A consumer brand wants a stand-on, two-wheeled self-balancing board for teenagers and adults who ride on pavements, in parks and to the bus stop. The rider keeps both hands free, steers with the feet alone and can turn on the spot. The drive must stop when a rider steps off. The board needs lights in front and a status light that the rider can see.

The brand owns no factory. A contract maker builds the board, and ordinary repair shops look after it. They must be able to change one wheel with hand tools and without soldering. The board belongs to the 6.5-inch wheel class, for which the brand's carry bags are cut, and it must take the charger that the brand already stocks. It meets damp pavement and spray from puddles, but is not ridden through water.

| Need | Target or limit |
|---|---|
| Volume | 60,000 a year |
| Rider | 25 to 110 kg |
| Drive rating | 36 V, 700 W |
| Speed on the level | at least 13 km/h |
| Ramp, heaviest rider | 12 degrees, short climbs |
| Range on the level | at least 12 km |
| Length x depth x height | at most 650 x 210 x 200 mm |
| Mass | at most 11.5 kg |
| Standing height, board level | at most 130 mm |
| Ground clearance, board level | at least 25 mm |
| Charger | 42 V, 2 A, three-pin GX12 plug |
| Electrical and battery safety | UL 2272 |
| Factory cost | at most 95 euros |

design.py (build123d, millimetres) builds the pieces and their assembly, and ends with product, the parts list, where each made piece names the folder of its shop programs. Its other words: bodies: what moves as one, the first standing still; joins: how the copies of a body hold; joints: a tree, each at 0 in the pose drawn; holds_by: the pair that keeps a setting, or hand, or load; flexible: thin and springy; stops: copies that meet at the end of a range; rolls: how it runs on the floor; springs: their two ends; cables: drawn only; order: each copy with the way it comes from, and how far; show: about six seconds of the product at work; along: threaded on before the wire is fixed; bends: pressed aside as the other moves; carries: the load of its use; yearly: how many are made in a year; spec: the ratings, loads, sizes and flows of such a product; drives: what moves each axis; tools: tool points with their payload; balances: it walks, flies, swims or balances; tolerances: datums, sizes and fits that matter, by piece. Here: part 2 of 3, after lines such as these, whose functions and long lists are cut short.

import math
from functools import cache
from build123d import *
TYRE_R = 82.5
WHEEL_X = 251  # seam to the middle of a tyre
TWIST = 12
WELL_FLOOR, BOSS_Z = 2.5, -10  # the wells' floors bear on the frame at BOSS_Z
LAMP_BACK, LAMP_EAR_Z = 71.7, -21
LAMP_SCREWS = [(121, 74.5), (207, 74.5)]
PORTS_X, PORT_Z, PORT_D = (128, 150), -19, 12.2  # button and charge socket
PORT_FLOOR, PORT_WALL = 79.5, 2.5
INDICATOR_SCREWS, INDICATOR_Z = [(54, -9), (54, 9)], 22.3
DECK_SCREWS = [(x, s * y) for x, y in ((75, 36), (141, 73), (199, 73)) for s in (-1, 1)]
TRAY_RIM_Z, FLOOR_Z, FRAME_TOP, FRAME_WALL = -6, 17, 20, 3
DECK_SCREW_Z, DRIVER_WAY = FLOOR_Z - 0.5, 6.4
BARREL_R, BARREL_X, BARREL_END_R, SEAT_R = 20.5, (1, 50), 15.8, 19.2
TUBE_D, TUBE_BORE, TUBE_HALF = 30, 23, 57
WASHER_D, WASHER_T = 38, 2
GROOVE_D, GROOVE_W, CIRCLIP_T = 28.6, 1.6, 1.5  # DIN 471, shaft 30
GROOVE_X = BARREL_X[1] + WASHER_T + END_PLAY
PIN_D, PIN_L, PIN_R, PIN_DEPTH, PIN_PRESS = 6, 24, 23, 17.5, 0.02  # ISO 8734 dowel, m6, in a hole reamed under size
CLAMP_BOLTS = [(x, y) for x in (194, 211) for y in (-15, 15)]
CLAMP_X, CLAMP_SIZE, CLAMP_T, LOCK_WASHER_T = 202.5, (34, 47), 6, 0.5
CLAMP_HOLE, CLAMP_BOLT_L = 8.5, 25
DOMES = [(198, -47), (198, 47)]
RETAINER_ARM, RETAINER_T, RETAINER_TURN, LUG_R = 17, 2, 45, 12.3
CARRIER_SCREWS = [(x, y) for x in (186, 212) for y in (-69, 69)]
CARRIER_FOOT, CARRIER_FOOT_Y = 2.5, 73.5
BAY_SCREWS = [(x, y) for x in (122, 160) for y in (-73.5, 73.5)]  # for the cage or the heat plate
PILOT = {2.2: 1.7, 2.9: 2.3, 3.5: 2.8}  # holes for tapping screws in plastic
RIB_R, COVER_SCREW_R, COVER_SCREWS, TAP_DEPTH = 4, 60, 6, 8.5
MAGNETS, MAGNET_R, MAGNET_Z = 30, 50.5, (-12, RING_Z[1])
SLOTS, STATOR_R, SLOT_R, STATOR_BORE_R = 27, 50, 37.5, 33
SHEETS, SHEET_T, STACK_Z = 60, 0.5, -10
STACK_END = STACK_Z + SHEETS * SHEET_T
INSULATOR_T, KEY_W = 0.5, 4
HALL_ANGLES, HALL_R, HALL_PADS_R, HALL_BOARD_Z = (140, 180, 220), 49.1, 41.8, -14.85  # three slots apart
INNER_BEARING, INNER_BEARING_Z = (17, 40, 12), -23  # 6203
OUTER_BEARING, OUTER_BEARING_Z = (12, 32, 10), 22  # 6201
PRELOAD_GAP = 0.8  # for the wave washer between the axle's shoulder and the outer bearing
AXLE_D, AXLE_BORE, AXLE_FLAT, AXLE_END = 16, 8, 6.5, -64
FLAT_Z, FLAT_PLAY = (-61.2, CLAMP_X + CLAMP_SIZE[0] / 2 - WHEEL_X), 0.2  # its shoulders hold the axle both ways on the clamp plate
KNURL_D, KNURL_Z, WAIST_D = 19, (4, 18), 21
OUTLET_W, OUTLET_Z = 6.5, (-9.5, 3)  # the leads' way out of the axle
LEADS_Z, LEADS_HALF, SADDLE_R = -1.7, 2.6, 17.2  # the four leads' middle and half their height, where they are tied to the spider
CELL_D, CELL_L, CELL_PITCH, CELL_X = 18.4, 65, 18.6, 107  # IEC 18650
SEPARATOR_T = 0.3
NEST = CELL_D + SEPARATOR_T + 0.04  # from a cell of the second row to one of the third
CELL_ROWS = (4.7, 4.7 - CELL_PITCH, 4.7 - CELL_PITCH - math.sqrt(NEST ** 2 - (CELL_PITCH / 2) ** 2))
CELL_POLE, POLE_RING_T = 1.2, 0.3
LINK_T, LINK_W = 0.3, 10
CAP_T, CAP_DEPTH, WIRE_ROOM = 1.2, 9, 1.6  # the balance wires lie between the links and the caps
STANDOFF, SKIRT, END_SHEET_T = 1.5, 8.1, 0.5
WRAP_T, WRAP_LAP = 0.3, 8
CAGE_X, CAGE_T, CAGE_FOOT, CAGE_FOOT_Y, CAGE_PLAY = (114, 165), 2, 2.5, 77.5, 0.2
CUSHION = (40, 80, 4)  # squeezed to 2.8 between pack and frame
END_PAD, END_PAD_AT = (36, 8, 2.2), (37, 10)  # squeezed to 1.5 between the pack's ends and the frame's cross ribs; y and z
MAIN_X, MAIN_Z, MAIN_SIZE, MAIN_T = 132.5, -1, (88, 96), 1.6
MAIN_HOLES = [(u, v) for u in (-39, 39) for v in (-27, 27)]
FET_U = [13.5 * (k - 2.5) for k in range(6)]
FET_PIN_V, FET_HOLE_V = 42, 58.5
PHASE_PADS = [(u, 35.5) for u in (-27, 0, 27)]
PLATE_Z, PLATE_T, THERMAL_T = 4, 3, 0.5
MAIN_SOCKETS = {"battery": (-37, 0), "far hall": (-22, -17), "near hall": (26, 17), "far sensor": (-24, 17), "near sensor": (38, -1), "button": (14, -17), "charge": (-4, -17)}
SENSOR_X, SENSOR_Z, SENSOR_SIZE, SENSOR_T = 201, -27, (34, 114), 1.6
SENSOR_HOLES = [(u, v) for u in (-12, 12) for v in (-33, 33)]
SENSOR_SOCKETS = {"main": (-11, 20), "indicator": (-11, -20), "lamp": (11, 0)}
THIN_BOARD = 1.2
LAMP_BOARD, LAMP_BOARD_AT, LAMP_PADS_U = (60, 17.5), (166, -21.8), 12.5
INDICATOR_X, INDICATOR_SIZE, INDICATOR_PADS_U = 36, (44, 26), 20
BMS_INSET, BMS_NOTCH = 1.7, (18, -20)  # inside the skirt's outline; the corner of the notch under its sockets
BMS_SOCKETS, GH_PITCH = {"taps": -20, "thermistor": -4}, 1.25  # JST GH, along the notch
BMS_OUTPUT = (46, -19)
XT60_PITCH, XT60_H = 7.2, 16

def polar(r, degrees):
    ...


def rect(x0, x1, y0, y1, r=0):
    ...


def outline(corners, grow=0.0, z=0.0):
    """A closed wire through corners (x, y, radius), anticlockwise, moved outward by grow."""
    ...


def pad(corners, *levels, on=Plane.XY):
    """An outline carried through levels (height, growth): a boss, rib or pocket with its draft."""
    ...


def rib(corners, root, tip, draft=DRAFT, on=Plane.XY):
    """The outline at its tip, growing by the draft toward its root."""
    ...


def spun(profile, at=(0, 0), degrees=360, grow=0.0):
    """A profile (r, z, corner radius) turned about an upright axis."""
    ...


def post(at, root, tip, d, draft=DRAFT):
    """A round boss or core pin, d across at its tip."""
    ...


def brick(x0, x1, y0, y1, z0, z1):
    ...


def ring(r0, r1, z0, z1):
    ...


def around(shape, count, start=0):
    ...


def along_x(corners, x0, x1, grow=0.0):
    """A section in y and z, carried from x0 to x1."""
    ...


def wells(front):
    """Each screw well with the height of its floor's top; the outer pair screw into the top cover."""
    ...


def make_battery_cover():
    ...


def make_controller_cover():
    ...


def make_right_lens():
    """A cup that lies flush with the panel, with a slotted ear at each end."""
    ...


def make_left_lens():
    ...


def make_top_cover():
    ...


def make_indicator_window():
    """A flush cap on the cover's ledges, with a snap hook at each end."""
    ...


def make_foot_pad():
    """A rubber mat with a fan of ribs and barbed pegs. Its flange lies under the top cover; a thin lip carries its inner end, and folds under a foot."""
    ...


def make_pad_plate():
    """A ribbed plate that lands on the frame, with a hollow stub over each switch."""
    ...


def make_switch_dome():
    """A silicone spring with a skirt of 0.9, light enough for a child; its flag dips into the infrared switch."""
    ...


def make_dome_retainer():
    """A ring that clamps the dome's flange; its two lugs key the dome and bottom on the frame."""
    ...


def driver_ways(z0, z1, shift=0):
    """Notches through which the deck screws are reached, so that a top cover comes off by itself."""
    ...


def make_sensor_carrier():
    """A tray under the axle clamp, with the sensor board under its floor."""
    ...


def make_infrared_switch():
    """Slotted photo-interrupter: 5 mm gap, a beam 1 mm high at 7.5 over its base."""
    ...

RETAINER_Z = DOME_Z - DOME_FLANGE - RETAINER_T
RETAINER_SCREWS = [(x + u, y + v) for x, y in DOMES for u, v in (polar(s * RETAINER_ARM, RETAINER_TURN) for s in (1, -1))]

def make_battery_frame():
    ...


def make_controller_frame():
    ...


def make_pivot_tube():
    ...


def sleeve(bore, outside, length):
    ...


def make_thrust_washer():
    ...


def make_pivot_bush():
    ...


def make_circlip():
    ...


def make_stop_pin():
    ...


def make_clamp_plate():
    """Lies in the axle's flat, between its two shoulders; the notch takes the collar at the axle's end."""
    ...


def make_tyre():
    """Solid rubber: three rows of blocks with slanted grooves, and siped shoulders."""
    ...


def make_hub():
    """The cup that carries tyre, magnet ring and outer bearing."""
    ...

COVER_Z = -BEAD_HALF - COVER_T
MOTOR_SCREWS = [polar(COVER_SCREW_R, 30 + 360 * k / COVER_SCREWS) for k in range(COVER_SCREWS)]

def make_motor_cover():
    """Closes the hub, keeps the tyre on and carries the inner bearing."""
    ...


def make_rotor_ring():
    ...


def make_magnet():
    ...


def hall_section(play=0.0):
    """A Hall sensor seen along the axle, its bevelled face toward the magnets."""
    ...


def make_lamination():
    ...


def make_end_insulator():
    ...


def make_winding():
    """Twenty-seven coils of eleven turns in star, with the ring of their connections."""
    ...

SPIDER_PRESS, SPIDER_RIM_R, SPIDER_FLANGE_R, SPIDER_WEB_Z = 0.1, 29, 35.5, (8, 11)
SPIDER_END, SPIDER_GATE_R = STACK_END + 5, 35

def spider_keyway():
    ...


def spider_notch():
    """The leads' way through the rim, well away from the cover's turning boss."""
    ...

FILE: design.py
def make_stator_spider():
    """Hub, web with five windows and a saddle for the leads, and a rim with a keyway for the laminations."""
    r, (z0, z1), (w0, w1), shoulder = STATOR_BORE_R + SPIDER_PRESS / 2, KNURL_Z, SPIDER_WEB_Z, STACK_END + INSULATOR_T
    start = STACK_Z - INSULATOR_T
    with BuildPart() as part:
        add(spun([(KNURL_D / 2 + 0.5, z0), (13.7, z0), (14, w0, 1), (SPIDER_RIM_R - 0.6, w0, 1), (SPIDER_RIM_R, start), (r - 0.5, start), (r, start + 0.5), (r, shoulder),
                  (SPIDER_FLANGE_R, shoulder), (SPIDER_FLANGE_R - 0.1, SPIDER_END), (SPIDER_RIM_R + 0.2, SPIDER_END), (SPIDER_RIM_R - 0.4, w1, 1), (14, w1, 1), (13.6, z1), (KNURL_D / 2, z1), (KNURL_D / 2, z0 + 0.5)]))
        add(around(post((21.3, 0), w0, w1, 11, 0), 5), mode=Mode.SUBTRACT)
        add(rib(rect(-SADDLE_R - 3, -13, -2, 2, 1), w0 + 1, LEADS_Z + LEADS_HALF, 2))
        add([spider_keyway(), spider_notch()], mode=Mode.SUBTRACT)
        add(pad(rect(-40, -SPIDER_GATE_R, -10, 10), (shoulder, 0), (SPIDER_END, 0.04)), mode=Mode.SUBTRACT)  # a flat where the gate is trimmed
    return part.part


def make_lead_tie():
    """Runs through two windows of the spider, and holds the leads down on their saddle."""
    (w0, w1), under = SPIDER_WEB_Z, LEADS_Z - LEADS_HALF
    loop = [(-3.3, under, 1.2), (3.3, under, 1.2), (7.2, w0 - 0.3, 0.5), (7.2, w1, 0), (-7.2, w1, 0), (-7.2, w0 - 0.3, 0.5)]
    x0, x1 = -SADDLE_R - TIE_W / 2, -SADDLE_R + TIE_W / 2
    with BuildPart() as part:
        add([along_x(loop, x0, x1, 1), brick(x0 - 0.5, x1 + 0.5, -2.2, 2.2, w1 + 0.3, w1 + 4.3)])
        add(along_x(loop, x0 - 1, x1 + 1), mode=Mode.SUBTRACT)
    return part.part


JOURNAL_PLAY, KNURL_PRESS, AXLE_PLAY = 0.01, 0.1, 0.04  # the journals are g6: the inner rings stand still, and slide on by hand
AXLE_STEPS = [  # diameter, from z, to z
    (AXLE_D - AXLE_PLAY, AXLE_END, INNER_BEARING_Z - 1),
    (INNER_BEARING[0] - JOURNAL_PLAY, INNER_BEARING_Z - 1, INNER_BEARING_Z + INNER_BEARING[2]),
    (WAIST_D, INNER_BEARING_Z + INNER_BEARING[2], KNURL_Z[0]),
    (KNURL_D + KNURL_PRESS, *KNURL_Z),
    (AXLE_D, KNURL_Z[1], OUTER_BEARING_Z - PRELOAD_GAP),
    (OUTER_BEARING[0] - JOURNAL_PLAY, OUTER_BEARING_Z - PRELOAD_GAP, OUTER_BEARING_Z + OUTER_BEARING[2]),
]
AXLE_CHAMFER = 0.4


def axle_profile(stock=0.0):
    """Radius and z from the clamped end to the tip, each step with its lead-in; stock lies on the two journals."""
    points = []
    for k, (d, z0, z1) in enumerate(AXLE_STEPS):
        r, lead = d / 2 + stock * (k in (1, 5)), points[-1][0] if k == 1 else d / 2 - AXLE_CHAMFER
        points += [(lead, z0), (r, z0 + r - lead)][k == 1:] if k <= 2 else [(r, z0)]
        points += [(r, z1 - r + lead), (lead, z1)] if k >= 2 else [(r, z1)]
    return points


def make_axle():
    with BuildPart() as part:
        add(spun([(0, AXLE_END), *axle_profile(), (0, AXLE_STEPS[-1][2])]))
        add(spun([(0, AXLE_END), (AXLE_BORE / 2 + 0.6, AXLE_END), (AXLE_BORE / 2, AXLE_END + 0.6), (AXLE_BORE / 2, OUTLET_Z[1]), (0, OUTLET_Z[1] + 1.45)]), mode=Mode.SUBTRACT)
        add(brick(AXLE_FLAT, AXLE_D, -AXLE_D, AXLE_D, *FLAT_Z), mode=Mode.SUBTRACT)
        with BuildSketch(Plane.YZ), Locations((0, sum(OUTLET_Z) / 2)):
            SlotOverall(OUTLET_Z[1] - OUTLET_Z[0], OUTLET_W, rotation=90)
        extrude(amount=-WAIST_D, mode=Mode.SUBTRACT)
    return part.part


def make_lead_sleeve():
    """Lines the axle's bore and outlet round the motor's leads."""
    with BuildPart() as part:
        for inset, mode in ((0.02, Mode.ADD), (0.35, Mode.SUBTRACT)):
            add(post((0, 0), AXLE_END - 0.5, OUTLET_Z[1] - inset, AXLE_BORE - 2 * inset, 0), mode=mode)
            with BuildSketch(Plane.YZ), Locations((0, sum(OUTLET_Z) / 2)):
                SlotOverall(OUTLET_Z[1] - OUTLET_Z[0] - 2 * inset - 0.04, OUTLET_W - 2 * inset, rotation=90)
            extrude(amount=-WAIST_D / 2 - 1, mode=mode)
    return part.part


def bearing_ring(size, inner_ring_d, outer):
    bore, outside, width = size
    return sleeve(inner_ring_d + 0.6, outside, width) if outer else sleeve(bore, inner_ring_d, width)


def make_wave_washer():
    """Three waves, 1.0 high when free: in its gap it loads the bearings with about 65 N."""
    t, height, steps = 0.3, PRELOAD_GAP + 0.2, 24
    wave = lambda r: Edge.make_spline([Vector(*polar(r, 360 * k / steps), (height - t) * math.sin(3 * math.pi * k / steps) ** 2) for k in range(steps)], periodic=True)
    with BuildPart() as part:
        add(Solid.extrude(Face.make_surface_from_curves(wave(6.1), wave(8.5)), (0, 0, t)))
    return part.part


def make_hall_sensor():
    """A flat TO-92 body, flush with the stack's face, and its three legs."""
    with BuildPart() as part:
        add(pad(hall_section(), (STACK_Z, 0), (STACK_Z + 3, 0)))
        add([post((HALL_R, y), HALL_BOARD_Z, STACK_Z, 0.45, 0) for y in (-1.27, 0, 1.27)])
    return part.part


# ================================================================ battery
CELLS = [((k - (count - 1) / 2) * CELL_PITCH, z) for count, z in zip((7, 7, 6), CELL_ROWS) for k in range(count)]
PAIRS = [(k, k + 7) for k in range(7)] + [(19, 18), (17, 16), (15, 14)]  # parallel pairs, from minus to plus
PACK_X = (CELL_X - LINK_T - WIRE_ROOM - CAP_T, CELL_X + CELL_L + LINK_T + WIRE_ROOM + CAP_T)
GAPS = [((k - 2.5) * CELL_PITCH, CELL_ROWS[0] - CELL_PITCH / 2) for k in range(6)]  # between four cells
POSTS, BMS_SCREWS = GAPS[1::2], GAPS[1::4]  # the other gaps take the balance wires
TERMINALS = {"B-": (CELLS[0][0], GAPS[0][1]), "B+": (-2 * CELL_PITCH, CELL_ROWS[2])}
OUTPUTS = {name: (-BMS_OUTPUT[0], BMS_OUTPUT[1] + s * XT60_PITCH / 2) for name, s in (("P-", 1), ("P+", -1))}
THERMISTOR_CELL, THERMISTOR_X = 2, 127


# The section round the cells, in y and z.
PACK = [(*tuple(edge @ 0)[:2], CELL_D / 2) for edge in outline([CELLS[k] for k in (14, 19, 13, 6, 0, 7)], CELL_D / 2).order_edges()]
SKIRT_LINE = [(y, z + 1.5, 16) if z < CELL_ROWS[2] else (y, z, r) for y, z, r in PACK]  # drawn up from the cover, which narrows toward the waist


def make_cell():
    with BuildPart() as part:
        Cylinder(CELL_D / 2, CELL_L - CELL_POLE, align=(Align.CENTER, Align.CENTER, Align.MIN))
        chamfer(part.edges().filter_by(GeomType.CIRCLE), 0.4)
        Cylinder(3.3, CELL_L, align=(Align.CENTER, Align.CENTER, Align.MIN))
    return part.part


def make_pole_ring():
    """Keeps the links off the can's shoulder, round the plus pole."""
    return sleeve(9, CELL_D - 1, POLE_RING_T)


def link(cells, closed=False):
    """A strip through the centres of these cells, measured from the first."""
    points = [Vector(CELLS[k]) - Vector(CELLS[cells[0]]) for k in cells]
    with BuildPart() as part:
        with BuildSketch():
            for a, b in zip(points, points[1:] + points[:closed]):
                SlotCenterPoint((a + b) / 2, b, LINK_W)
        extrude(amount=LINK_T)
    return part.part


def make_square_link():
    return link((0, 1, 8, 7), closed=True)


def make_corner_link():
    return link((6, 13, 19, 18))


def make_long_link():
    return link((14, 17))


def make_terminal_link():
    return link((14, 15))


def make_row_separator():
    """Fish paper that winds between the second row and the third, where the two ends of the string lie side by side."""
    zigzag = [Vector(CELLS[7 + k // 2 + 7 * (k % 2)]) for k in range(13)]
    zigzag[0], zigzag[-1] = zigzag[1] + Vector(polar(NEST, 165)), zigzag[-2] + Vector(polar(NEST, 15))  # its ends run on round the outer cells
    with BuildPart() as part:
        with BuildSketch():
            with BuildLine():
                for a, p, b in zip(zigzag, zigzag[1:], zigzag[2:]):
                    ThreePointArc((a + p) / 2, p + (a + b - p * 2).normalized() * (NEST / 2), (p + b) / 2)
            trace(line_width=SEPARATOR_T)
        extrude(amount=CELL_L - 1, dir=(0, 0, 1))
    return part.part


def make_cell_thermistor():
    """A film NTC that is stuck on a cell in the middle of the pack."""
    with BuildPart() as part:
        add(spun(rect(CELL_D / 2 + 0.02, CELL_D / 2 + 0.6, 0, 25), degrees=22).rotate(Axis.Z, -11))
    return part.part


def cap(hand, screws=()):
    """A rim round the cells and three posts between them; five pips on the links keep the wires' room open."""
    posts = [(hand * y, z) for y, z in POSTS]
    with BuildPart() as part:
        add(pad(PACK, (0, CAP_T + 0.1), (CAP_DEPTH, CAP_T + 0.02)))
        add(pad(PACK, (CAP_T, 0.03), (CAP_DEPTH, 0.12)), mode=Mode.SUBTRACT)
        add([post(at, CAP_T, CAP_DEPTH, 7.5) for at in posts] + [post(CELLS[k], CAP_T, CAP_T + WIRE_ROOM, 3) for k in (0, 3, 6, 14, 19)])
        add([post(at, 0, CAP_DEPTH - CAP_T, 5) for at in posts if at not in screws], mode=Mode.SUBTRACT)
    return part.part


def make_pack_cap():
    return cap(-1)


def make_board_cap():
    """The cap at the waist: the protection board is screwed into its skirt, and the screws end in blind posts."""
    taps, notch = -BMS_SOCKETS["taps"], BMS_NOTCH[1]
    with BuildPart() as part:
        add(cap(1, BMS_SCREWS))
        add(pad(SKIRT_LINE, (-SKIRT, 0), (0, 0.1)) - pad(SKIRT_LINE, (-SKIRT, -CAP_T), (0, -CAP_T - 0.1)))
        add([post(at, 0, -STANDOFF, 6) for at in BMS_SCREWS] + [post(at, 0, -STANDOFF, 3) for at in ((-55, 8), (55, 8), (0, 9), (-8, -16), (48, -17), (-46, -30))])
        add([post(at, -STANDOFF, CAP_DEPTH - CAP_T, PILOT[2.9] - 0.1, 0.6) for at in BMS_SCREWS], mode=Mode.SUBTRACT)
        add([post(at, 0, CAP_T, PACK_LEAD_D + 1.4, 0) for at in TERMINALS.values()], mode=Mode.SUBTRACT)
        add(pad(rect(-1, taps + 10, notch - 13, notch - 2, 2), (0, 0), (CAP_T, 0)), mode=Mode.SUBTRACT)  # for the balance wires
    return part.part


def make_end_sheet():
    """Shuts the skirt over the protection board; only the two output leads pass."""
    with BuildPart() as part:
        with BuildSketch():
            add(Face(outline(SKIRT_LINE)))
            with Locations(*OUTPUTS.values()):
                Circle(POWER_D / 2 + 0.1, mode=Mode.SUBTRACT)
        extrude(amount=END_SHEET_T)
    return part.part


PACK_END = PACK_X[0] - SKIRT - END_SHEET_T
PACK_STEPS = [  # section, from x, to x, how far it stands outside that section
    (SKIRT_LINE, PACK_END, PACK_X[0], 0.1), (PACK, *PACK_X, 0), *[(PACK, x, x + CAP_DEPTH, CAP_T + 0.1) for x in (PACK_X[0], PACK_X[1] - CAP_DEPTH)]]


def make_pack_wrap():
    """A sleeve that is shrunk onto the cells and over both caps, and laps over the pack's ends."""
    with BuildPart() as part:
        for more, mode in ((WRAP_T, Mode.ADD), (0, Mode.SUBTRACT)):
            add([along_x(section, x0 - more, x1 + more, grow + more) for section, x0, x1, grow in PACK_STEPS], mode=mode)
        add(along_x(PACK, PACK_END - 1, PACK_X[1] + 1, -WRAP_LAP), mode=Mode.SUBTRACT)
    return part.part


def foam_pad(size):
    with BuildPart() as part:
        Box(*size, align=(Align.CENTER, Align.CENTER, Align.MAX))
    return part.part


def make_pack_cushion():
    return foam_pad(CUSHION)


def make_end_pad():
    return foam_pad(END_PAD)


def cage_body(grow):
    """The pack's section, with its sides carried up to the frame's bosses at a draft."""
    flared = [(y + math.copysign(CAGE_PLAY + 0.6 * (z > 0), y), z, 0 if z > 0 else r) for y, z, r in PACK]
    return pad(flared, (CAGE_X[0] - 10, WRAP_T + grow), (CAGE_X[1] + 10, WRAP_T + grow), on=Plane.YZ)


def cage_length():
    return pad(rect(*CAGE_X, -90, 90), (-50, -0.8), (0, 0))


def make_battery_cage():
    """Three straps between two feet, tied by three bars; it grips the cells between the rims of their caps."""
    x0, x1 = CAGE_X
    with BuildPart() as part:
        add(cage_body(CAGE_T) & cage_length())
        add([pad(rect(x0 + 0.5, x1 - 0.5, *sorted((s * 64, s * CAGE_FOOT_Y)), 2), (-CAGE_FOOT, 0), (0, 0)) for s in (-1, 1)])
        add(cage_body(0), mode=Mode.SUBTRACT)
        for a, b in ((x0 + 9, x0 + 20.5), (x1 - 20.5, x1 - 9)):
            add([rib(rect(a, b, y0, y1, 2), -50, -20) for y0, y1 in ((-54, -32), (-24, -4), (4, 24), (32, 54))], mode=Mode.SUBTRACT)
        add([post(at, -CAGE_FOOT, 0, 3.9, 0) for at in BAY_SCREWS], mode=Mode.SUBTRACT)
        add(driver_ways(-CAGE_FOOT, 0), mode=Mode.SUBTRACT)
    return part.part


# ================================================================ boards and electric parts
def bare_board(size, thickness, holes=(), d=3.2):
    with BuildPart() as part:
        with BuildSketch():
            RectangleRounded(*size, 2)
            if holes:
                with Locations(*holes):
                    Circle(d / 2, mode=Mode.SUBTRACT)
        extrude(amount=thickness)
    return part.part


INDICATOR_HOLES = [(x - INDICATOR_X, y) for x, y in INDICATOR_SCREWS]
HALL_BOARD_R, HALL_BOARD_ARC = (38.5, 51.5), 94


def make_main_board():
    return bare_board(MAIN_SIZE, MAIN_T, MAIN_HOLES)


def make_sensor_board():
    return bare_board(SENSOR_SIZE, SENSOR_T, SENSOR_HOLES)


def make_lamp_board():
    return bare_board(LAMP_BOARD, THIN_BOARD)


def make_indicator_board():
    return bare_board(INDICATOR_SIZE, THIN_BOARD, INDICATOR_HOLES, 2.7)


def make_protection_board():
    with BuildPart() as part:
        with BuildSketch():
            add(Face(outline(SKIRT_LINE, -BMS_INSET)))
            with Locations(BMS_NOTCH):
                RectangleRounded(100, 30, 2, align=Align.MAX, mode=Mode.SUBTRACT)
            with Locations(*[(-y, z) for y, z in BMS_SCREWS]):
                Circle(1.6, mode=Mode.SUBTRACT)
        extrude(amount=THIN_BOARD)
    return part.part


def make_hall_board():
    with BuildPart() as part:
        add(spun(rect(*HALL_BOARD_R, 0, THIN_BOARD), degrees=HALL_BOARD_ARC).rotate(Axis.Z, 180 - HALL_BOARD_ARC / 2))
    return part.part


FET_HOLES = [(u, s * FET_HOLE_V) for s in (-1, 1) for u in FET_U]
PLATE_EARS = [(x - MAIN_X, y) for x, y in BAY_SCREWS]


def make_heat_plate():
    """Carries the twelve MOSFETs and leads their heat into the frame."""
    side = [(-44, -54, 3), (-39, -65, 3), (-19, -65, 2), (-15.5, -78.5, 5), (32.5, -78.5, 2), (36, -65, 2), (43.5, -65, 3)]
    with BuildPart() as part:
        with BuildSketch():
            add(Face(outline(side + [(u, -v, r) for u, v, r in side[::-1]])))
            with Locations(*PLATE_EARS):
                Circle(2, mode=Mode.SUBTRACT)
            with Locations(*FET_HOLES, *MAIN_HOLES):  # M3
                Circle(1.5, mode=Mode.SUBTRACT)
        extrude(amount=PLATE_T)
        add(driver_ways(0, PLATE_T, MAIN_X), mode=Mode.SUBTRACT)
    return part.part


def make_thermal_pad():
    with BuildPart() as part:
        with BuildSketch():
            with Locations((0, -4)):
                RectangleRounded(80, 19, 2)
            with Locations(*[(u, 0) for u in FET_U]):
                Circle(1.6, mode=Mode.SUBTRACT)
        extrude(amount=THERMAL_T)
    return part.part


FET_H, FET_TAB = PLATE_Z - THERMAL_T - MAIN_Z, 1.3


def make_mosfet():
    """TO-220 lying on its tab, the legs bent up to the board."""
    legs = FET_PIN_V - FET_HOLE_V
    with BuildPart() as part:
        add([brick(-5, 5, -12.5, 2.9, 0, FET_TAB), brick(-5, 5, -12.5, -3.4, 0, FET_H)])
        for x in (-2.54, 0, 2.54):
            add([brick(x - 0.4, x + 0.4, legs - 0.25, -12, 2.3, 2.8), brick(x - 0.4, x + 0.4, legs - 0.25, legs + 0.25, 2.3, FET_H)])
        Hole(1.85)
    return part.part


def make_insulating_bush():
    with BuildPart() as part:
        add([ring(1.53, 3, 0, 0.8), ring(1.53, 1.8, -1.2, 0)])
    return part.part


def panel_part(head, length, recess):
    """A part with an M12 x 0.75 neck: its head on z = 0, its body below."""
    with BuildPart() as part:
        add(spun([(0, -length), (5, -length), (5, -9), (6, -9), (6, 0), (7.3, 0), (7.3, head - 0.6), (6.5, head), (4.6, head), (4.6, recess), (0, recess)]))
    return part.part


def make_power_button():
    with BuildPart() as part:
        add(panel_part(1.6, 14, 0.6))
        add(spun([(0, 0.6), (4.3, 0.6), (4.3, 2.4, 0.6), (0, 2.4)]))
    return part.part


def make_charge_socket():
    with BuildPart() as part:
        add(panel_part(3, 14, -4))
        with Locations((0, 0, -4)), PolarLocations(2.4, 3):
            Cylinder(0.5, 5.5, align=(Align.CENTER, Align.CENTER, Align.MIN))
    return part.part


LANE_R, HARNESS_D, HARNESS_HALF, TIE_W = 6.6, 16.4, 61, 2.5


def make_harness_sleeve():
    """A braid that springs out to the tube's bore and is tied down on the cables at its ends."""
    half = [(TUBE_BORE / 2 - 0.03, TUBE_HALF - 9), (HARNESS_D / 2 + 0.4, TUBE_HALF - 1), (HARNESS_D / 2 + 0.4, HARNESS_HALF)]
    outside = [(r, -z) for r, z in half[::-1]] + half
    with BuildPart() as part:
        add(spun(outside + [(r - 0.4, z) for r, z in outside[::-1]]))
    return part.part


def make_cable_tie():
    r = HARNESS_D / 2 + 0.4
    with BuildPart() as part:
        add([ring(r, r + 1, -TIE_W / 2, TIE_W / 2), brick(r + 0.3, r + 4.3, -2.2, 2.2, -1.8, 1.8)])
    return part.part


PHASE_D, HALL_CABLE_D = 2.2, 2.4
POWER_D, PACK_LEAD_D = 3.2, 2.6  # 2.5 mm2 in silicone, and in PTFE inside the pack


def make_phase_connector():
    half = [(PHASE_D / 2, 10), (1.6, 10), (2.25, 7), (2.25, 0.3)]
    with BuildPart() as part:
        add(spun([*[(r, -z) for r, z in half], (2, 0), *half[::-1]]))
    return part.part


def make_hall_connector():
    with BuildPart() as part:
        Box(4.4, 11.4, 18)
        with Locations((0, 0, -3.5)):
            Box(5, 12.5, 11)
        Cylinder(HALL_CABLE_D / 2, 18, mode=Mode.SUBTRACT)
    return part.part


def make_battery_connector():
    with BuildPart() as part:
        with BuildSketch() as section:
            Rectangle(15.6, 8.1)
            chamfer(section.vertices().group_by(Axis.X)[-1], 2.6)
            with GridLocations(XT60_PITCH, 0, 2, 1):
                Circle(POWER_D / 2, mode=Mode.SUBTRACT)
        extrude(amount=12, both=True)
    return part.part


def make_lock_washer():
    """A wave washer, pressed flat."""
    return sleeve(8.4, 16, LOCK_WASHER_T)


def make_panel_nut():
    with BuildPart() as part:
        with BuildSketch():
            RegularPolygon(7, 6, major_radius=False)
            Circle(6, mode=Mode.SUBTRACT)
        extrude(amount=2.5)
    return part.part


def pan_screw(d, length, head, height, point=0.0):
    """Pan head with a cross recess; a tapping screw has a point."""
    tip = [(0.1 * d, -length), (d / 2, point - length)] if point else [(0.38 * d, -length), (d / 2, 0.12 * d - length)]
    with BuildPart() as part:
        add(spun([(0, -length), *tip, (d / 2, 0), (head / 2, 0), (head / 2, height, height * 0.55), (0, height)]))
        add(around(pad(rect(-0.3 * head, 0.3 * head, -0.06 * head, 0.06 * head), (height * 0.4, 0), (height, 0)), 4)[:2], mode=Mode.SUBTRACT)
    return part.part


def socket_screw(profile, key, floor):
    with BuildPart() as part:
        add(spun(profile))
        with BuildSketch(Plane.XY.offset(floor)):
            RegularPolygon(key / 2, 6, major_radius=False)
        extrude(amount=10, mode=Mode.SUBTRACT)
    return part.part


def make_clamp_bolt():
    return socket_screw([(0, -CLAMP_BOLT_L), (3.4, -CLAMP_BOLT_L), (4, 0.6 - CLAMP_BOLT_L), (4, 0), (6.5, 0), (6.5, 7.2), (5.8, 8), (0, 8)], 6, 3.6)


def make_motor_screw():
    return socket_screw([(0, -10), (1.6, -10), (2, -9.6), (2, -2.48), (4.48, 0), (0, 0)], 2.5, -1.76)


# ================================================================ where the copies stand
RIGHT = Pos(0, 0, TYRE_R)  # the battery half
LEFT = RIGHT * Rot(-TWIST, 0, 0) * Rot(0, 0, 180)  # the controller half
HALVES, FRONTS, BODIES = (RIGHT, LEFT), (1, -1), ("battery half", "controller half")
ALONG_X, OVER = Rot(0, 90, 0), Rot(180, 0, 0)
WHEELS = [half * Pos(WHEEL_X, 0, 0) * ALONG_X for half in HALVES]
MAIN = Pos(MAIN_X, 0, MAIN_Z) * OVER
SENSOR = Pos(SENSOR_X, 0, SENSOR_Z) * OVER
BMS = Plane((PACK_X[0] - STANDOFF, 0, 0), x_dir=(0, -1, 0), z_dir=(-1, 0, 0)).location
FETS = [LEFT * MAIN * Pos(u, v, -FET_H) * Rot(0, 0, 180 * (v < 0)) for u, v in FET_HOLES]
PORTS = [LEFT * Pos(x, PORT_FLOOR, PORT_Z) * Rot(-90, 0, 0) for x in PORTS_X]


def both(*places):
    """These places in the right half, then in the left."""
    return [half * place for half in HALVES for place in places]


def in_wheels(*places):
    return [wheel * place for wheel in WHEELS for place in places]


def from_below(points, z):
    return [Pos(*at, z) * OVER for at in points]


def cell_place(k):
    """Neighbouring pairs lie opposite ways round."""
    turned = next(n for n, pair in enumerate(PAIRS) if k in pair) % 2
    return RIGHT * Pos(CELL_X + CELL_L * turned, *CELLS[k]) * Rot(0, -90 if turned else 90, 0)


def link_place(cell, far, turn=0):
    return RIGHT * Plane.YZ.offset(CELL_X + (CELL_L if far else -LINK_T)).location * Pos(*CELLS[cell]) * Rot(0, 0, turn)


def lamp_place(side):
    f = FRONTS[side]
    return HALVES[side] * Pos(LAMP_BOARD_AT[0], f * (LAMP_BACK - THIN_BOARD), LAMP_BOARD_AT[1]) * Rot(-90 * f, 0, 0)


def spot(place, *point):
    return [round(v, 2) for v in (place * Pos(*point)).position]


def way(place, *direction):
    return [round(v, 4) for v in (place * Pos(*direction)).position - place.position]


# ================================================================ cables
UNDER_PACK_Z, UNDER_PACK_Y = -45, (-9, -4.5, 0, 9)
PLUG_X = 84  # the battery's plug lies across the waist, in front of the pack
LEAD_LEVELS = (-32.2, -34.8, -29.6, -27)  # three phases and the Hall cable, under the main board


def cable(d, colour, *legs):
    """Legs are (half, corners); each corner is rounded to a little over three diameters."""
    points = [Vector(spot(HALVES[side], *p)) for side, corners in legs for p in corners]
    through = [(points[0], points[1] - points[0])]
    for before, p, after in zip(points, points[1:], points[2:]):
        a, b = (p - before).normalized(), (after - p).normalized()
        leg = max(3.25 * d * math.tan(math.radians(a.get_angle(b)) / 2), 0.8)
        through += [(p - a * leg, a), (p + b * leg, b)] if a.get_angle(b) > 0.1 else [(p, a)]
    through.append((points[-1], points[-1] - points[-2]))
    through = [step for step, following in zip(through, through[1:]) if (step[0] - following[0]).length > 0.6] + through[-1:]
    return {"d": d, "finish": colour + " plastic",
            "through": [[BODIES[p.X < 0], [round(v, 2) for v in p], [round(v, 3) for v in heading.normalized()]] for p, heading in through]}


def rise(place, at, height, z):
    """From the level z up into a socket or pad of a board that faces down."""
    x, y, mouth = spot(place, *at, height)
    return [(x, y, z), (x, y, mouth)]


def beside(corners, dx, dy):
    return [(x + dx, y + dy, z) for x, y, z in corners]


def out_of_motor(k):
    """From the winding or the Hall board through the spider's notch, over its saddle and through the axle, to where the lead turns down."""
    y, z = ((-1.55, -1.55), (1.55, -1.55), (-1.55, 1.55), (1.55, 1.55))[k]
    x, fan = WHEEL_X + LEADS_Z - z * 0.85, y * (3.4 if z < 0 else 1)
    start = [(WHEEL_X - 12.3, fan, 36), (WHEEL_X - 12.3, fan, 31.5)] if k < 3 else [(WHEEL_X - 17.3, y, HALL_PADS_R), (WHEEL_X - 17.3, y, 34.2)]
    return [*start, (x, y, 22.2), (x, y, z), (179.8 - z * 0.9, y, z)]


def under_pack(y, x):
    return [(x, y, UNDER_PACK_Z), (92, y, UNDER_PACK_Z)]


def at_waist(y):
    """Where a lead from under the pack turns up, past the battery's plug."""
    return 73, y, -38


def onto_main(k, side):
    """Up into the pad or socket of a motor's lead."""
    at = (PHASE_PADS[k][0], (2 * side - 1) * PHASE_PADS[k][1]) if k < 3 else MAIN_SOCKETS[("far hall", "near hall")[side]]
    return rise(MAIN, at, MAIN_T + 7 * (k == 3), LEAD_LEVELS[k])


def level_run(k, side):
    """The run after the axle, in which a motor's lead has its connector."""
    x, y, _ = out_of_motor(k)[-1]
    return [(x, y, LEAD_LEVELS[k]), onto_main(k, 1)[0]] if side else under_pack(UNDER_PACK_Y[k], x)


def connector_place(k, side):
    a, b = map(Vector, level_run(k, side))
    return HALVES[side] * Plane(a + (b - a) * (0.5 if side else 0.35 + 0.3 * (k % 2)), x_dir=(0, 0, 1), z_dir=b - a).location


def through_pivot(y, z):
    """The corners at both ends of a straight run through the tube, in the right half and in the left."""
    c, s = polar(1, TWIST)
    return (0, [(72, y, z)]), (1, [(72, -(y * c - z * s), y * s + z * c)])

def pack_wires():
    """Inside the wrap: the two terminals' leads, a balance wire from each of the nine links, and the thermistor's pair."""
    near, far, notch = CELL_X - LINK_T - 0.45, CELL_X + CELL_L + LINK_T + 0.45, BMS_NOTCH[1]
    plug_x = spot(BMS, 0, 0, THIN_BOARD + 2)[0]
    from_plug = lambda y, z, x: [(plug_x, y, notch), (plug_x, y, z), (x, y, z)]
    cables = [cable(PACK_LEAD_D, colour, (0, [(CELL_X - LINK_T, *TERMINALS[name]), (PACK_X[0] - STANDOFF, *TERMINALS[name])])) for name, colour in (("B-", "black"), ("B+", "red"))]
    through = lambda y, z, dy, dz: [(near, y, z), (far, y, z), (far, y + dy, z + dz)]
    side, under = CELLS[6][0] + 6.7, CELL_ROWS[2] - 7
    ways = [through(*GAPS[0], 0, -8), [(near, -20, -11)], through(*GAPS[2], 0, -8), [(near, 14, -14)], through(*GAPS[4], 0, -8), [(near, 39, -11)],
            through(side, GAPS[0][1], -6, 0), [(near, 30, -29)], [(near, 20, under), *through(0, under, 0, 6)]]
    for k, way_to_link in enumerate(ways):
        start = from_plug(GH_PITCH * (k - 4) - BMS_SOCKETS["taps"], notch - 5.5 - 1.2 * abs(k - 4), near)
        cables.append(cable(0.8, "white", (0, start + way_to_link)))
    for s in (-1, 1):
        y, z = (a + b for a, b in zip(CELLS[THERMISTOR_CELL], polar(CELL_D / 2 + 0.4, 3 * s - 45)))
        start = from_plug(s * GH_PITCH / 2 - BMS_SOCKETS["thermistor"], notch - 5.5, near - 0.75)
        cables.append(cable(0.6, "black", (0, [*start, (near - 0.75, y, z), (THERMISTOR_X, y, z)])))
    return cables


def harness():
    lanes = [polar(LANE_R, a) for a in (200, 250, 300, 350, 40, 95)]
    cables = []
    for k, colour in enumerate(("yellow", "blue", "green", "white")):
        d, lead = (PHASE_D if k < 3 else HALL_CABLE_D), out_of_motor(k)
        cables.append(cable(d, colour, (0, [*lead, *level_run(k, 0), at_waist(UNDER_PACK_Y[k])]), *through_pivot(*lanes[k]), (1, [(88, 4.5 - 3 * k, LEAD_LEVELS[k]), *onto_main(k, 0)])))
        cables.append(cable(d, colour, (1, lead + level_run(k, 1) + onto_main(k, 1)[1:])))
    for side in (0, 1):
        f, lamp_x = FRONTS[side], SENSOR_X + SENSOR_SOCKETS["lamp"][0]
        up = lambda name, z: rise(SENSOR, SENSOR_SOCKETS[name], SENSOR_T + 6, z)[::-1]
        for s, colour in ((1, "red"), (-1, "black")):
            x, y, z = spot(HALVES[side].inverse() * lamp_place(side), LAMP_PADS_U, 1.8 * s, 0)
            loop = [*up("lamp", -42), (lamp_x, -f * 36, -42), (SENSOR_X, -f * 36, -42), (SENSOR_X, f * 20, -42), (x + 1, f * 36, -41)]  # lets the cover lie beside the board
            cables.append(cable(1.2, colour, (side, [*beside(loop, 0.7 * s, 0.7 * s * f), (x, f * 56, z), (x, y, z)])))
        x = INDICATOR_X + INDICATOR_PADS_U
        route = [*up("indicator", UNDER_PACK_Z), under_pack(18, 170)[1], at_waist(15), (72, 13, 16.2), (x, 0, 16.2), (x, 0, INDICATOR_Z - THIN_BOARD)]
        cables += [cable(1, colour, (side, beside(route, 0, y))) for y, colour in ((2, "green"), (0, "white"), (-2, "red"))]
    to_main = lambda name, z: rise(MAIN, MAIN_SOCKETS[name], MAIN_T + 7, z)
    from_sensor = rise(SENSOR, SENSOR_SOCKETS["main"], SENSOR_T + 6, UNDER_PACK_Z)[::-1]
    for y, colour in ((2.1, "red"), (0.7, "white"), (-0.7, "grey"), (-2.1, "black")):
        far = [(86, -6, -24), *to_main("far sensor", -24)]
        cables.append(cable(1.1, colour, (0, beside([*from_sensor, *under_pack(-17, 170), (77, -15, -39), (77, -3.5, 2.6)], 0, y)), *through_pivot(y - 3.5, 2.6), (1, beside(far, 0, -y))))
        cables.append(cable(1.1, colour, (1, beside(from_sensor + to_main("near sensor", UNDER_PACK_Z), 0, y))))
    for name, colour, lane, v in (("P+", "red", 4, XT60_PITCH / 2), ("P-", "black", 5, -XT60_PITCH / 2)):
        (y, z), (lane_y, lane_z) = OUTPUTS[name], lanes[lane]
        start = [(spot(BMS, 0, 0, THIN_BOARD)[0], y, z), (PLUG_X, y, z), (PLUG_X, lane_y, z), (PLUG_X, lane_y, lane_z)]
        end = rise(MAIN, (MAIN_SOCKETS["battery"][0], v), MAIN_T + XT60_H, -34)
        cables.append(cable(POWER_D, colour, (0, start), *through_pivot(lane_y, lane_z), (1, [(74.5, -v, -34), *end])))
    for x, name in zip(PORTS_X, ("charge", "button")):
        loop = [(x, 36, -41), (x, -32, -41), (x, -32, -25)]  # lets the cover lie beside the board
        route = [(x, PORT_FLOOR - 14, PORT_Z), (x, 52, PORT_Z), *loop, *to_main(name, -25)]
        cables += [cable(1.6, colour, (1, beside(route, dx, 0))) for dx, colour in ((-1.25, "red"), (1.25, "black"))]
    return cables + pack_wires()


if __name__ == "__main__":
    thrust_washer, top_cover, hub, tyre, magnet, lamination = make_thrust_washer(), make_top_cover(), make_hub(), make_tyre(), make_magnet(), make_lamination()
    cover_screw, small_screw, tiny_screw = pan_screw(3.5, 13, 6.6, 2.9, 2.8), pan_screw(2.9, 9.5, 5.5, 2.4, 2.3), pan_screw(2.2, 6.5, 4.2, 1.8, 1.8)

    def copies(piece, places):
        return [Part(piece.wrapped.Moved(place.wrapped)) for place in places]

    assembly = Compound(children=[
        RIGHT * make_battery_frame(),  # Battery frame-1
        LEFT * make_controller_frame(),  # Controller frame-1
        RIGHT * ALONG_X * make_pivot_tube(),  # Pivot tube-1
        *copies(make_pivot_bush(), both(Pos(BARREL_X[0] + 1, 0, 0) * ALONG_X)),  # Pivot bush
        *copies(thrust_washer, [*both(Pos(BARREL_X[1], 0, 0) * ALONG_X), RIGHT * Pos(-WASHER_T / 2, 0, 0) * ALONG_X]),  # Thrust washer
        *copies(make_circlip(), both(Pos(GROOVE_X + (GROOVE_W - CIRCLIP_T) / 2, 0, 0) * ALONG_X)),  # Circlip
        RIGHT * Pos(BARREL_X[0] + PIN_DEPTH - PIN_L, 0, -PIN_R) * ALONG_X * make_stop_pin(),  # Stop pin-1
        *copies(top_cover, HALVES),  # Top cover
        *copies(make_indicator_window(), HALVES),  # Indicator window
        *copies(make_indicator_board(), both(Pos(INDICATOR_X, 0, INDICATOR_Z - THIN_BOARD))),  # Indicator board
        *copies(tiny_screw, both(*from_below(INDICATOR_SCREWS, INDICATOR_Z - THIN_BOARD))),  # Indicator screw
        *copies(small_screw, both(*from_below(DECK_SCREWS, DECK_SCREW_Z))),  # Deck screw
        *copies(make_foot_pad(), HALVES),  # Foot pad
        *copies(make_pad_plate(), HALVES),  # Pad plate
        *copies(make_switch_dome(), both(*[Pos(*at) for at in DOMES])),  # Switch dome
        *copies(make_dome_retainer(), both(*[Pos(*at, RETAINER_Z) * Rot(0, 0, RETAINER_TURN) for at in DOMES])),  # Dome retainer
        *copies(small_screw, both(*from_below(RETAINER_SCREWS, RETAINER_Z))),  # Retainer screw
        *copies(make_clamp_plate(), both(Pos(CLAMP_X, 0, -AXLE_FLAT - CLAMP_T))),  # Clamp plate
        *copies(make_lock_washer(), both(*from_below(CLAMP_BOLTS, -AXLE_FLAT - CLAMP_T))),  # Lock washer
        *copies(make_clamp_bolt(), both(*from_below(CLAMP_BOLTS, -AXLE_FLAT - CLAMP_T - LOCK_WASHER_T))),  # Clamp bolt
        *copies(make_sensor_carrier(), HALVES),  # Sensor carrier
        *copies(cover_screw, both(*from_below(CARRIER_SCREWS, TRAY_RIM_Z - CARRIER_FOOT))),  # Carrier screw
        *copies(make_sensor_board(), both(SENSOR)),  # Sensor board
        *copies(make_infrared_switch(), both(*[Pos(*at, SENSOR_Z) for at in DOMES])),  # Infrared switch
        *copies(small_screw, both(*[SENSOR * Pos(*at, SENSOR_T) for at in SENSOR_HOLES])),  # Sensor screw
        *copies(make_axle(), WHEELS),  # Axle
        *copies(make_stator_spider(), WHEELS),  # Stator spider
        *copies(lamination, in_wheels(*[Pos(0, 0, STACK_END - SHEET_T * (k + 1)) for k in range(SHEETS)])),  # Lamination
        *copies(make_end_insulator(), in_wheels(Pos(0, 0, STACK_END), Pos(0, 0, STACK_Z - INSULATOR_T))),  # End insulator
        *copies(make_winding(), WHEELS),  # Winding
        *copies(make_lead_sleeve(), WHEELS),  # Lead sleeve
        *copies(make_lead_tie(), WHEELS),  # Lead tie
        *copies(make_wave_washer(), in_wheels(Pos(0, 0, OUTER_BEARING_Z) * OVER)),  # Wave washer
        *copies(make_hall_board(), in_wheels(Pos(0, 0, HALL_BOARD_Z) * OVER)),  # Hall board
        *copies(make_hall_sensor(), in_wheels(*[Rot(0, 0, a) for a in HALL_ANGLES])),  # Hall sensor
        *copies(bearing_ring(INNER_BEARING, 24.4, False), in_wheels(Pos(0, 0, INNER_BEARING_Z))),  # Cover bearing inner ring
        *copies(bearing_ring(INNER_BEARING, 24.4, True), in_wheels(Pos(0, 0, INNER_BEARING_Z))),  # Cover bearing outer ring
        *copies(bearing_ring(OUTER_BEARING, 18.4, False), in_wheels(Pos(0, 0, OUTER_BEARING_Z))),  # Hub bearing inner ring
        *copies(bearing_ring(OUTER_BEARING, 18.4, True), in_wheels(Pos(0, 0, OUTER_BEARING_Z))),  # Hub bearing outer ring
        *copies(hub, WHEELS),  # Hub
        *copies(make_rotor_ring(), WHEELS),  # Rotor ring
        *copies(magnet, in_wheels(*[Rot(0, 0, 360 * k / MAGNETS) for k in range(MAGNETS)])),  # Magnet
        *copies(tyre, WHEELS),  # Tyre
        *copies(make_motor_cover(), WHEELS),  # Motor cover
        *copies(make_motor_screw(), in_wheels(*from_below(MOTOR_SCREWS, COVER_Z))),  # Motor screw
        LEFT * Pos(MAIN_X, 0, PLATE_Z) * make_heat_plate(),  # Heat plate-1
        *copies(make_thermal_pad(), [LEFT * Pos(MAIN_X, s * FET_HOLE_V, PLATE_Z - THERMAL_T) * Rot(0, 0, 90 - 90 * s) for s in (1, -1)]),  # Thermal pad
        *copies(make_mosfet(), FETS),  # MOSFET
        *copies(make_insulating_bush(), [fet * Pos(0, 0, FET_TAB) for fet in FETS]),  # Insulating bush
        *copies(pan_screw(3, 6, 5.6, 2.4), [fet * Pos(0, 0, FET_TAB + 0.8) for fet in FETS]),  # MOSFET screw
        *copies(sleeve(3.2, 6, PLATE_Z - MAIN_Z), [LEFT * Pos(MAIN_X + u, v, MAIN_Z) for u, v in MAIN_HOLES]),  # Board spacer
        LEFT * MAIN * make_main_board(),  # Main board-1
        *copies(pan_screw(3, 10, 5.6, 2.4), [LEFT * MAIN * Pos(*at, MAIN_T) for at in MAIN_HOLES]),  # Board screw
        *copies(cover_screw, [half * place for half, z in zip(HALVES, (-CAGE_FOOT, PLATE_Z)) for place in from_below(BAY_SCREWS, z)]),  # Bay screw
        *copies(make_cell(), [cell_place(k) for k in range(len(CELLS))]),  # Cell
        *copies(make_pole_ring(), [cell_place(k) * Pos(0, 0, CELL_L - CELL_POLE) for k in range(len(CELLS))]),  # Pole ring
        *copies(make_square_link(), [link_place(k, k % 2 == 0) for k in range(6)]),  # Square link
        link_place(6, True) * make_corner_link(),  # Corner link-1
        *copies(make_long_link(), [link_place(16, False), link_place(14, True)]),  # Long link
        *copies(make_terminal_link(), [link_place(0, False, -90), link_place(14, False)]),  # Terminal link
        RIGHT * Plane.YZ.offset(CELL_X + 0.5).location * make_row_separator(),  # Row separator-1
        RIGHT * Plane.YZ.offset(THERMISTOR_X).location * Pos(*CELLS[THERMISTOR_CELL]) * Rot(0, 0, -45) * make_cell_thermistor(),  # Cell thermistor-1
        RIGHT * Pos(PACK_X[1], 0, 0) * Rot(0, 0, 180) * Plane.YZ.location * make_pack_cap(),  # Pack cap-1
        RIGHT * Plane.YZ.offset(PACK_X[0]).location * make_board_cap(),  # Board cap-1
        RIGHT * BMS * make_protection_board(),  # Protection board-1
        *copies(small_screw, [RIGHT * BMS * Pos(-y, z, THIN_BOARD) for y, z in BMS_SCREWS]),  # Pack screw
        RIGHT * Plane.YZ.offset(PACK_END).location * make_end_sheet(),  # End sheet-1
        RIGHT * make_pack_wrap(),  # Pack wrap-1
        RIGHT * Pos(sum(CAGE_X) / 2, 0, FLOOR_Z) * make_pack_cushion(),  # Pack cushion-1
        *copies(make_end_pad(), [RIGHT * Plane.YZ.offset(x).location * Pos(s * END_PAD_AT[0], END_PAD_AT[1])
                                 for x in (PACK_END - WRAP_T, PACK_X[1] + WRAP_T + END_PAD[2]) for s in (-1, 1)]),  # End pad
        RIGHT * make_battery_cage(),  # Battery cage-1
        RIGHT * ALONG_X * make_harness_sleeve(),  # Harness sleeve-1
        *copies(make_cable_tie(), [RIGHT * Pos(s * (TUBE_HALF + 1.85), 0, 0) * ALONG_X for s in (1, -1)]),  # Cable tie
        *copies(make_phase_connector(), [connector_place(k, side) for side in (0, 1) for k in range(3)]),  # Phase connector
        connector_place(3, 0) * make_hall_connector(),  # Hall connector-1
        RIGHT * Plane((PLUG_X, -23.3, BMS_OUTPUT[1]), x_dir=(0, 0, 1), z_dir=(0, 1, 0)).location * make_battery_connector(),  # Battery connector-1
        RIGHT * make_battery_cover(),  # Battery cover-1
        LEFT * make_controller_cover(),  # Controller cover-1
        RIGHT * make_right_lens(),  # Right lens-1
        LEFT * make_left_lens(),  # Left lens-1
        *copies(make_lamp_board(), [lamp_place(side) for side in (0, 1)]),  # Lamp board
        *copies(small_screw, [half * Pos(x, f * y, LAMP_EAR_Z + 2) for half, f in zip(HALVES, FRONTS) for x, y in LAMP_SCREWS]),  # Lens screw
        PORTS[0] * make_charge_socket(),  # Charge socket-1
        PORTS[1] * make_power_button(),  # Power button-1
        *copies(make_panel_nut(), [port * Pos(0, 0, -PORT_WALL - 2.5) for port in PORTS]),  # Panel nut
        *copies(cover_screw, [half * Pos(*at, top - WELL_FLOOR) * OVER for half, f in zip(HALVES, FRONTS) for at, top in wells(f)]),  # Cover screw
    ])


# ================================================================ names, joins and order
def named(piece, count, side=0):
    """The copies of a piece in one half, which has count of them."""
    return [f"{piece}-{side * count + k + 1}" for k in range(count)]


def of_half(side, counts):
    return [copy for piece, count in counts.items() for copy in named(piece, count, side)]


FRAMES, COVERS, LENSES = ("Battery frame-1", "Controller frame-1"), ("Battery cover-1", "Controller cover-1"), ("Right lens-1", "Left lens-1")
IN_EACH_HALF = {"Pivot bush": 1, "Top cover": 1, "Indicator window": 1, "Indicator board": 1, "Indicator screw": 2, "Deck screw": 6, "Switch dome": 2, "Dome retainer": 2,
                "Retainer screw": 4, "Clamp plate": 1, "Lock washer": 4, "Clamp bolt": 4, "Sensor carrier": 1, "Carrier screw": 4, "Sensor board": 1, "Infrared switch": 2, "Sensor screw": 4,
                "Axle": 1, "Stator spider": 1, "Lamination": SHEETS, "End insulator": 2, "Winding": 1, "Lead sleeve": 1, "Lead tie": 1, "Wave washer": 1, "Hall board": 1, "Hall sensor": 3, "Cover bearing inner ring": 1,
                "Hub bearing inner ring": 1, "Bay screw": 4, "Lamp board": 1, "Lens screw": 2, "Cover screw": 9, "Phase connector": 3}
IN_EACH_WHEEL = {"Hub": 1, "Rotor ring": 1, "Magnet": MAGNETS, "Tyre": 1, "Motor cover": 1, "Motor screw": COVER_SCREWS, "Cover bearing outer ring": 1, "Hub bearing outer ring": 1}
IN_EACH_PAD = {"Foot pad": 1, "Pad plate": 1}
CONTROLLER = {"Heat plate": 1, "Thermal pad": 2, "MOSFET": 12, "Insulating bush": 12, "MOSFET screw": 12, "Board spacer": 4, "Main board": 1, "Board screw": 4,
              "Charge socket": 1, "Power button": 1, "Panel nut": 2}
LINKS = {**{f"Square link-{k + 1}": PAIRS[k] + PAIRS[k + 1] for k in range(6)}, "Corner link-1": PAIRS[6] + PAIRS[7], "Long link-1": PAIRS[7] + PAIRS[8],
         "Long link-2": PAIRS[8] + PAIRS[9], "Terminal link-1": PAIRS[0], "Terminal link-2": PAIRS[9]}
FAR_LINKS = ["Square link-1", "Square link-3", "Square link-5", "Corner link-1", "Long link-2"]
SIDES = ("right", "left")


def joins():
    found = [["Stop pin-1", FRAMES[0], "press"], ["Pack cushion-1", FRAMES[0], "glue"], ["Cell thermistor-1", f"Cell-{THERMISTOR_CELL + 1}", "glue"]]
    found += [["Row separator-1", cell, "glue"] for cell in named("Cell", len(CELLS))[8:13] + named("Cell", len(CELLS))[14:]]
    found += [[foam, "Pack wrap-1", "glue"] for foam in named("End pad", 4)]
    found += [[f"Pole ring-{k + 1}", f"Cell-{k + 1}", "glue"] for k in range(len(CELLS))]
    found += [[link, f"Cell-{k + 1}", "weld"] for link, cells in LINKS.items() for k in cells]  # spot welds from one side
    found += [[tie, "Harness sleeve-1", "tie"] for tie in named("Cable tie", 2)]
    found += [[fet, "Main board-1", "solder"] for fet in named("MOSFET", 12)]
    for side, n in ((0, 1), (1, 2)):
        pairs = [("Stator spider", "Axle", "press"), ("Lead tie", "Stator spider", "tie"),
                 ("Cover bearing outer ring", "Motor cover", "press"), ("Hub bearing outer ring", "Hub", "press"), ("Rotor ring", "Hub", "press"),
                 ("Hall board", "Winding", "glue"), ("Foot pad", "Pad plate", "snap"), ("Indicator window", "Top cover", "snap")]
        found += [[f"{a}-{n}", f"{b}-{n}", how] for a, b, how in pairs]
        found += [[f"Pivot bush-{n}", FRAMES[side], "press"], [f"Lamp board-{n}", LENSES[side], "glue"]]
        found += [[f"Winding-{n}", insulator, "tie"] for insulator in named("End insulator", 2, side)]
        sheets = named("Lamination", SHEETS, side)
        found += [[a, b, "press"] for a, b in zip(sheets, sheets[1:])]  # by their interlocks
        found += [[sensor, sheets[-2], "glue"] for sensor in named("Hall sensor", 3, side)]
        for piece, count, on, how in (("Lamination", SHEETS, "Stator spider", "press"), ("Magnet", MAGNETS, "Rotor ring", "glue"),
                                      ("Hall sensor", 3, "Hall board", "solder"), ("Infrared switch", 2, "Sensor board", "solder")):
            found += [[copy, f"{on}-{n}", how] for copy in named(piece, count, side)]
    return found


def put(copies, side, direction, travel):
    return {"put": [copies] if isinstance(copies, str) else copies, "from": way(HALVES[side], *direction), "travel": travel}


def group(name, first, *steps):
    return {"group": name, "steps": [{"put": [first]}, *steps]}


UP, DOWN, IN, OUT = (0, 0, 1), (0, 0, -1), (-1, 0, 0), (1, 0, 0)


def wheel_steps(side):
    n, some = side + 1, lambda piece, count: named(piece, count, side)
    back, front = some("End insulator", 2)
    bearing = lambda where: [f"{where} bearing inner ring-{n}", f"{where} bearing outer ring-{n}"]
    sheets, magnets = some("Lamination", SHEETS), some("Magnet", MAGNETS)
    stack = group(f"stack {n}", sheets[0], *[put(sheet, side, IN, 2) for sheet in sheets[1:]])  # in the die, as the sheets are blanked
    halls = group(f"halls {n}", f"Hall board-{n}", put(some("Hall sensor", 3), side, OUT, 10))
    stator = group(f"stator {n}", f"Axle-{n}", put(f"Stator spider-{n}", side, OUT, 50), put(back, side, IN, 90), stack, put(f"@stack {n}", side, IN, 90), put(front, side, IN, 70),
                   {"put": [f"Winding-{n}"], "in_place": "wound"}, halls, put(f"@halls {n}", side, IN, 60), {"put": [f"Lead sleeve-{n}"], "in_place": "threaded"},
                   {"put": [f"Lead tie-{n}"], "in_place": "tied"}, put(f"Wave washer-{n}", side, OUT, 20))
    # Each bearing is pressed into its seat by its outer ring; then the axle slides through the inner rings.
    cover = group(f"motor cover {n}", f"Motor cover-{n}", put(bearing("Cover"), side, OUT, 20))
    return group(f"wheel {n}", f"Hub-{n}", put(bearing("Hub"), side, IN, 60), put(f"Rotor ring-{n}", side, IN, 50), put(magnets[::2], side, IN, 50), put(magnets[1::2], side, IN, 50),
                 put(f"Tyre-{n}", side, IN, 60), stator, put(f"@stator {n}", side, IN, 70), cover, put(f"@motor cover {n}", side, IN, 70),
                 put(some("Motor screw", COVER_SCREWS), side, IN, 20))


def half_steps(side):
    """Pad, top cover, switches, wheel and sensor board of one half."""
    n, some = side + 1, lambda piece: named(piece, IN_EACH_HALF[piece], side)
    below = lambda piece, travel=60: put(some(piece), side, DOWN, travel)
    return [group(f"pad {n}", f"Pad plate-{n}", put(f"Foot pad-{n}", side, UP, 15)), put(f"@pad {n}", side, UP, 40),
            group(f"top {n}", f"Top cover-{n}", put(f"Indicator window-{n}", side, UP, 20), below("Indicator board", 40), below("Indicator screw", 40)),
            put(f"@top {n}", side, UP, 60), below("Deck screw"), below("Switch dome"), below("Dome retainer"), below("Retainer screw"),
            wheel_steps(side), put(f"@wheel {n}", side, DOWN, 130), below("Clamp plate", 90), below("Lock washer", 90), below("Clamp bolt", 100),
            group(f"sensor board {n}", f"Sensor board-{n}", put(some("Infrared switch"), side, UP, 15)),
            group(f"sensor {n}", f"Sensor carrier-{n}", put(f"@sensor board {n}", side, DOWN, 20), below("Sensor screw", 20)),
            put(f"@sensor {n}", side, DOWN, 90), below("Carrier screw", 90)]


def cover_steps(side):
    n, f = side + 1, FRONTS[side]
    ports = [put(["Charge socket-1", "Power button-1"], 1, (0, 1, 0), 30), put(named("Panel nut", 2), 1, (0, -1, 0), 20)] if side else []
    lamp = {"put": [f"@lamp {n}"], "path": [way(HALVES[side], 0, -f * 40, 0), way(HALVES[side], 0, 0, 45)]}
    return [group(f"bottom {n}", COVERS[side], group(f"lamp {n}", LENSES[side], put(f"Lamp board-{n}", side, (0, -f, 0), 15)), lamp,
                  put(named("Lens screw", 2, side), side, UP, 40), *ports),
            put(f"@bottom {n}", side, DOWN, 100), put(named("Cover screw", 9, side), side, DOWN, 90)]


def order():
    hatch_way = lambda copy, side: {"put": [copy], "path": [way(HALVES[side], 9, 0, 0), way(HALVES[side], 0, 0, -55)]}
    pivot = [{"put": [FRAMES[0]]}, put("Pivot bush-1", 0, IN, 50), put("Stop pin-1", 0, IN, 30), put("Pivot tube-1", 0, IN, 70), put("Thrust washer-3", 0, IN, 65),
             group("controller frame", FRAMES[1], put("Pivot bush-2", 1, IN, 50)), put("@controller frame", 1, OUT, 70),
             *[hatch_way(f"{piece}-{side + 1}", side) for side in (0, 1) for piece in ("Thrust washer", "Circlip")]]
    controller = group("controller", "Heat plate-1", *[put(named(piece, count), 1, DOWN, 20) for piece, count in list(CONTROLLER.items())[1:8]])
    rings = [[f"Pole ring-{k + 1}" for pair in PAIRS[turned::2] for k in pair] for turned in (0, 1)]
    cells = [put(cell, 0, IN, 70) for cell in named("Cell", len(CELLS))]
    battery = group("battery", "Cell-1", *cells[1:7], put("Cell thermistor-1", 0, DOWN, 15), *cells[7:14], put("Row separator-1", 0, DOWN, 15), *cells[14:],
                    put(rings[0], 0, OUT, 10), put(rings[1], 0, IN, 10), put(FAR_LINKS, 0, OUT, 10), put([link for link in LINKS if link not in FAR_LINKS], 0, IN, 10),
                    put("Pack cap-1", 0, OUT, 15), put("Board cap-1", 0, IN, 15), put("Protection board-1", 0, IN, 15), put(named("Pack screw", 2), 0, IN, 20), put("End sheet-1", 0, IN, 15),
                    {"put": ["Pack wrap-1"], "in_place": "wound"},
                    put(named("End pad", 2), 0, IN, 10), put(named("End pad", 2, 1), 0, OUT, 10))
    return [*pivot, *half_steps(0), *half_steps(1), controller, put("@controller", 1, DOWN, 90), put(named("Bay screw", 4, 1), 1, DOWN, 90),
            {"put": ["Harness sleeve-1"], "in_place": "threaded"}, {"put": named("Cable tie", 2), "in_place": "tied"},
            put("Pack cushion-1", 0, DOWN, 90), battery, put("@battery", 0, DOWN, 100), put("Battery cage-1", 0, DOWN, 90), put(named("Bay screw", 4), 0, DOWN, 90),
            # The connectors' halves come crimped on their leads, and are pushed together here
            put([*named("Phase connector", 3), "Hall connector-1", "Battery connector-1"], 0, DOWN, 50), put(named("Phase connector", 3, 1), 1, DOWN, 60), *cover_steps(0), *cover_steps(1)]


def made(name, material, finish, **more):
    return {name: {"folder": name.lower().replace(" ", "_"), "material": material, "finish": finish, **more}}


def thread(male, d, pitch, start, end):
    return {"male": male, "d": d, "pitch": pitch, "from": start, "to": end}


GLOSS, CASTING = "#0c0c0e paint", "aluminium A380"
PANEL_THREAD = [thread(True, 12, 0.75, [0, 0, 0], [0, 0, -9])]

product = {
    "name": "Self-balancing board, 6.5-inch",
    "yearly": 60000,
    "balances": True,
    "pieces": {
        **made("Battery frame", CASTING, "aluminium"), **made("Controller frame", CASTING, "aluminium"),
        **made("Pivot tube", "steel C45", "steel"), **made("Thrust washer", "copper", "copper"), **made("Clamp plate", "steel C45", "zinc steel"),
        **made("Top cover", "ABS", GLOSS), **made("Battery cover", "ABS", GLOSS), **made("Controller cover", "ABS", GLOSS),
        **made("Right lens", "PC", "#1d1f24 plastic"), **made("Left lens", "PC", "#1d1f24 plastic"), **made("Indicator window", "PC", "#272b33 plastic"),
        **made("Foot pad", "rubber NR", "black rubber"), **made("Pad plate", "ABS", "black plastic"), **made("Switch dome", "silicone", "black rubber"),
        **made("Dome retainer", "ABS", "black plastic"), **made("Sensor carrier", "ABS", "black plastic"),
        **made("Axle", "steel C45", "blackened steel"), **made("Stator spider", CASTING, "aluminium"),
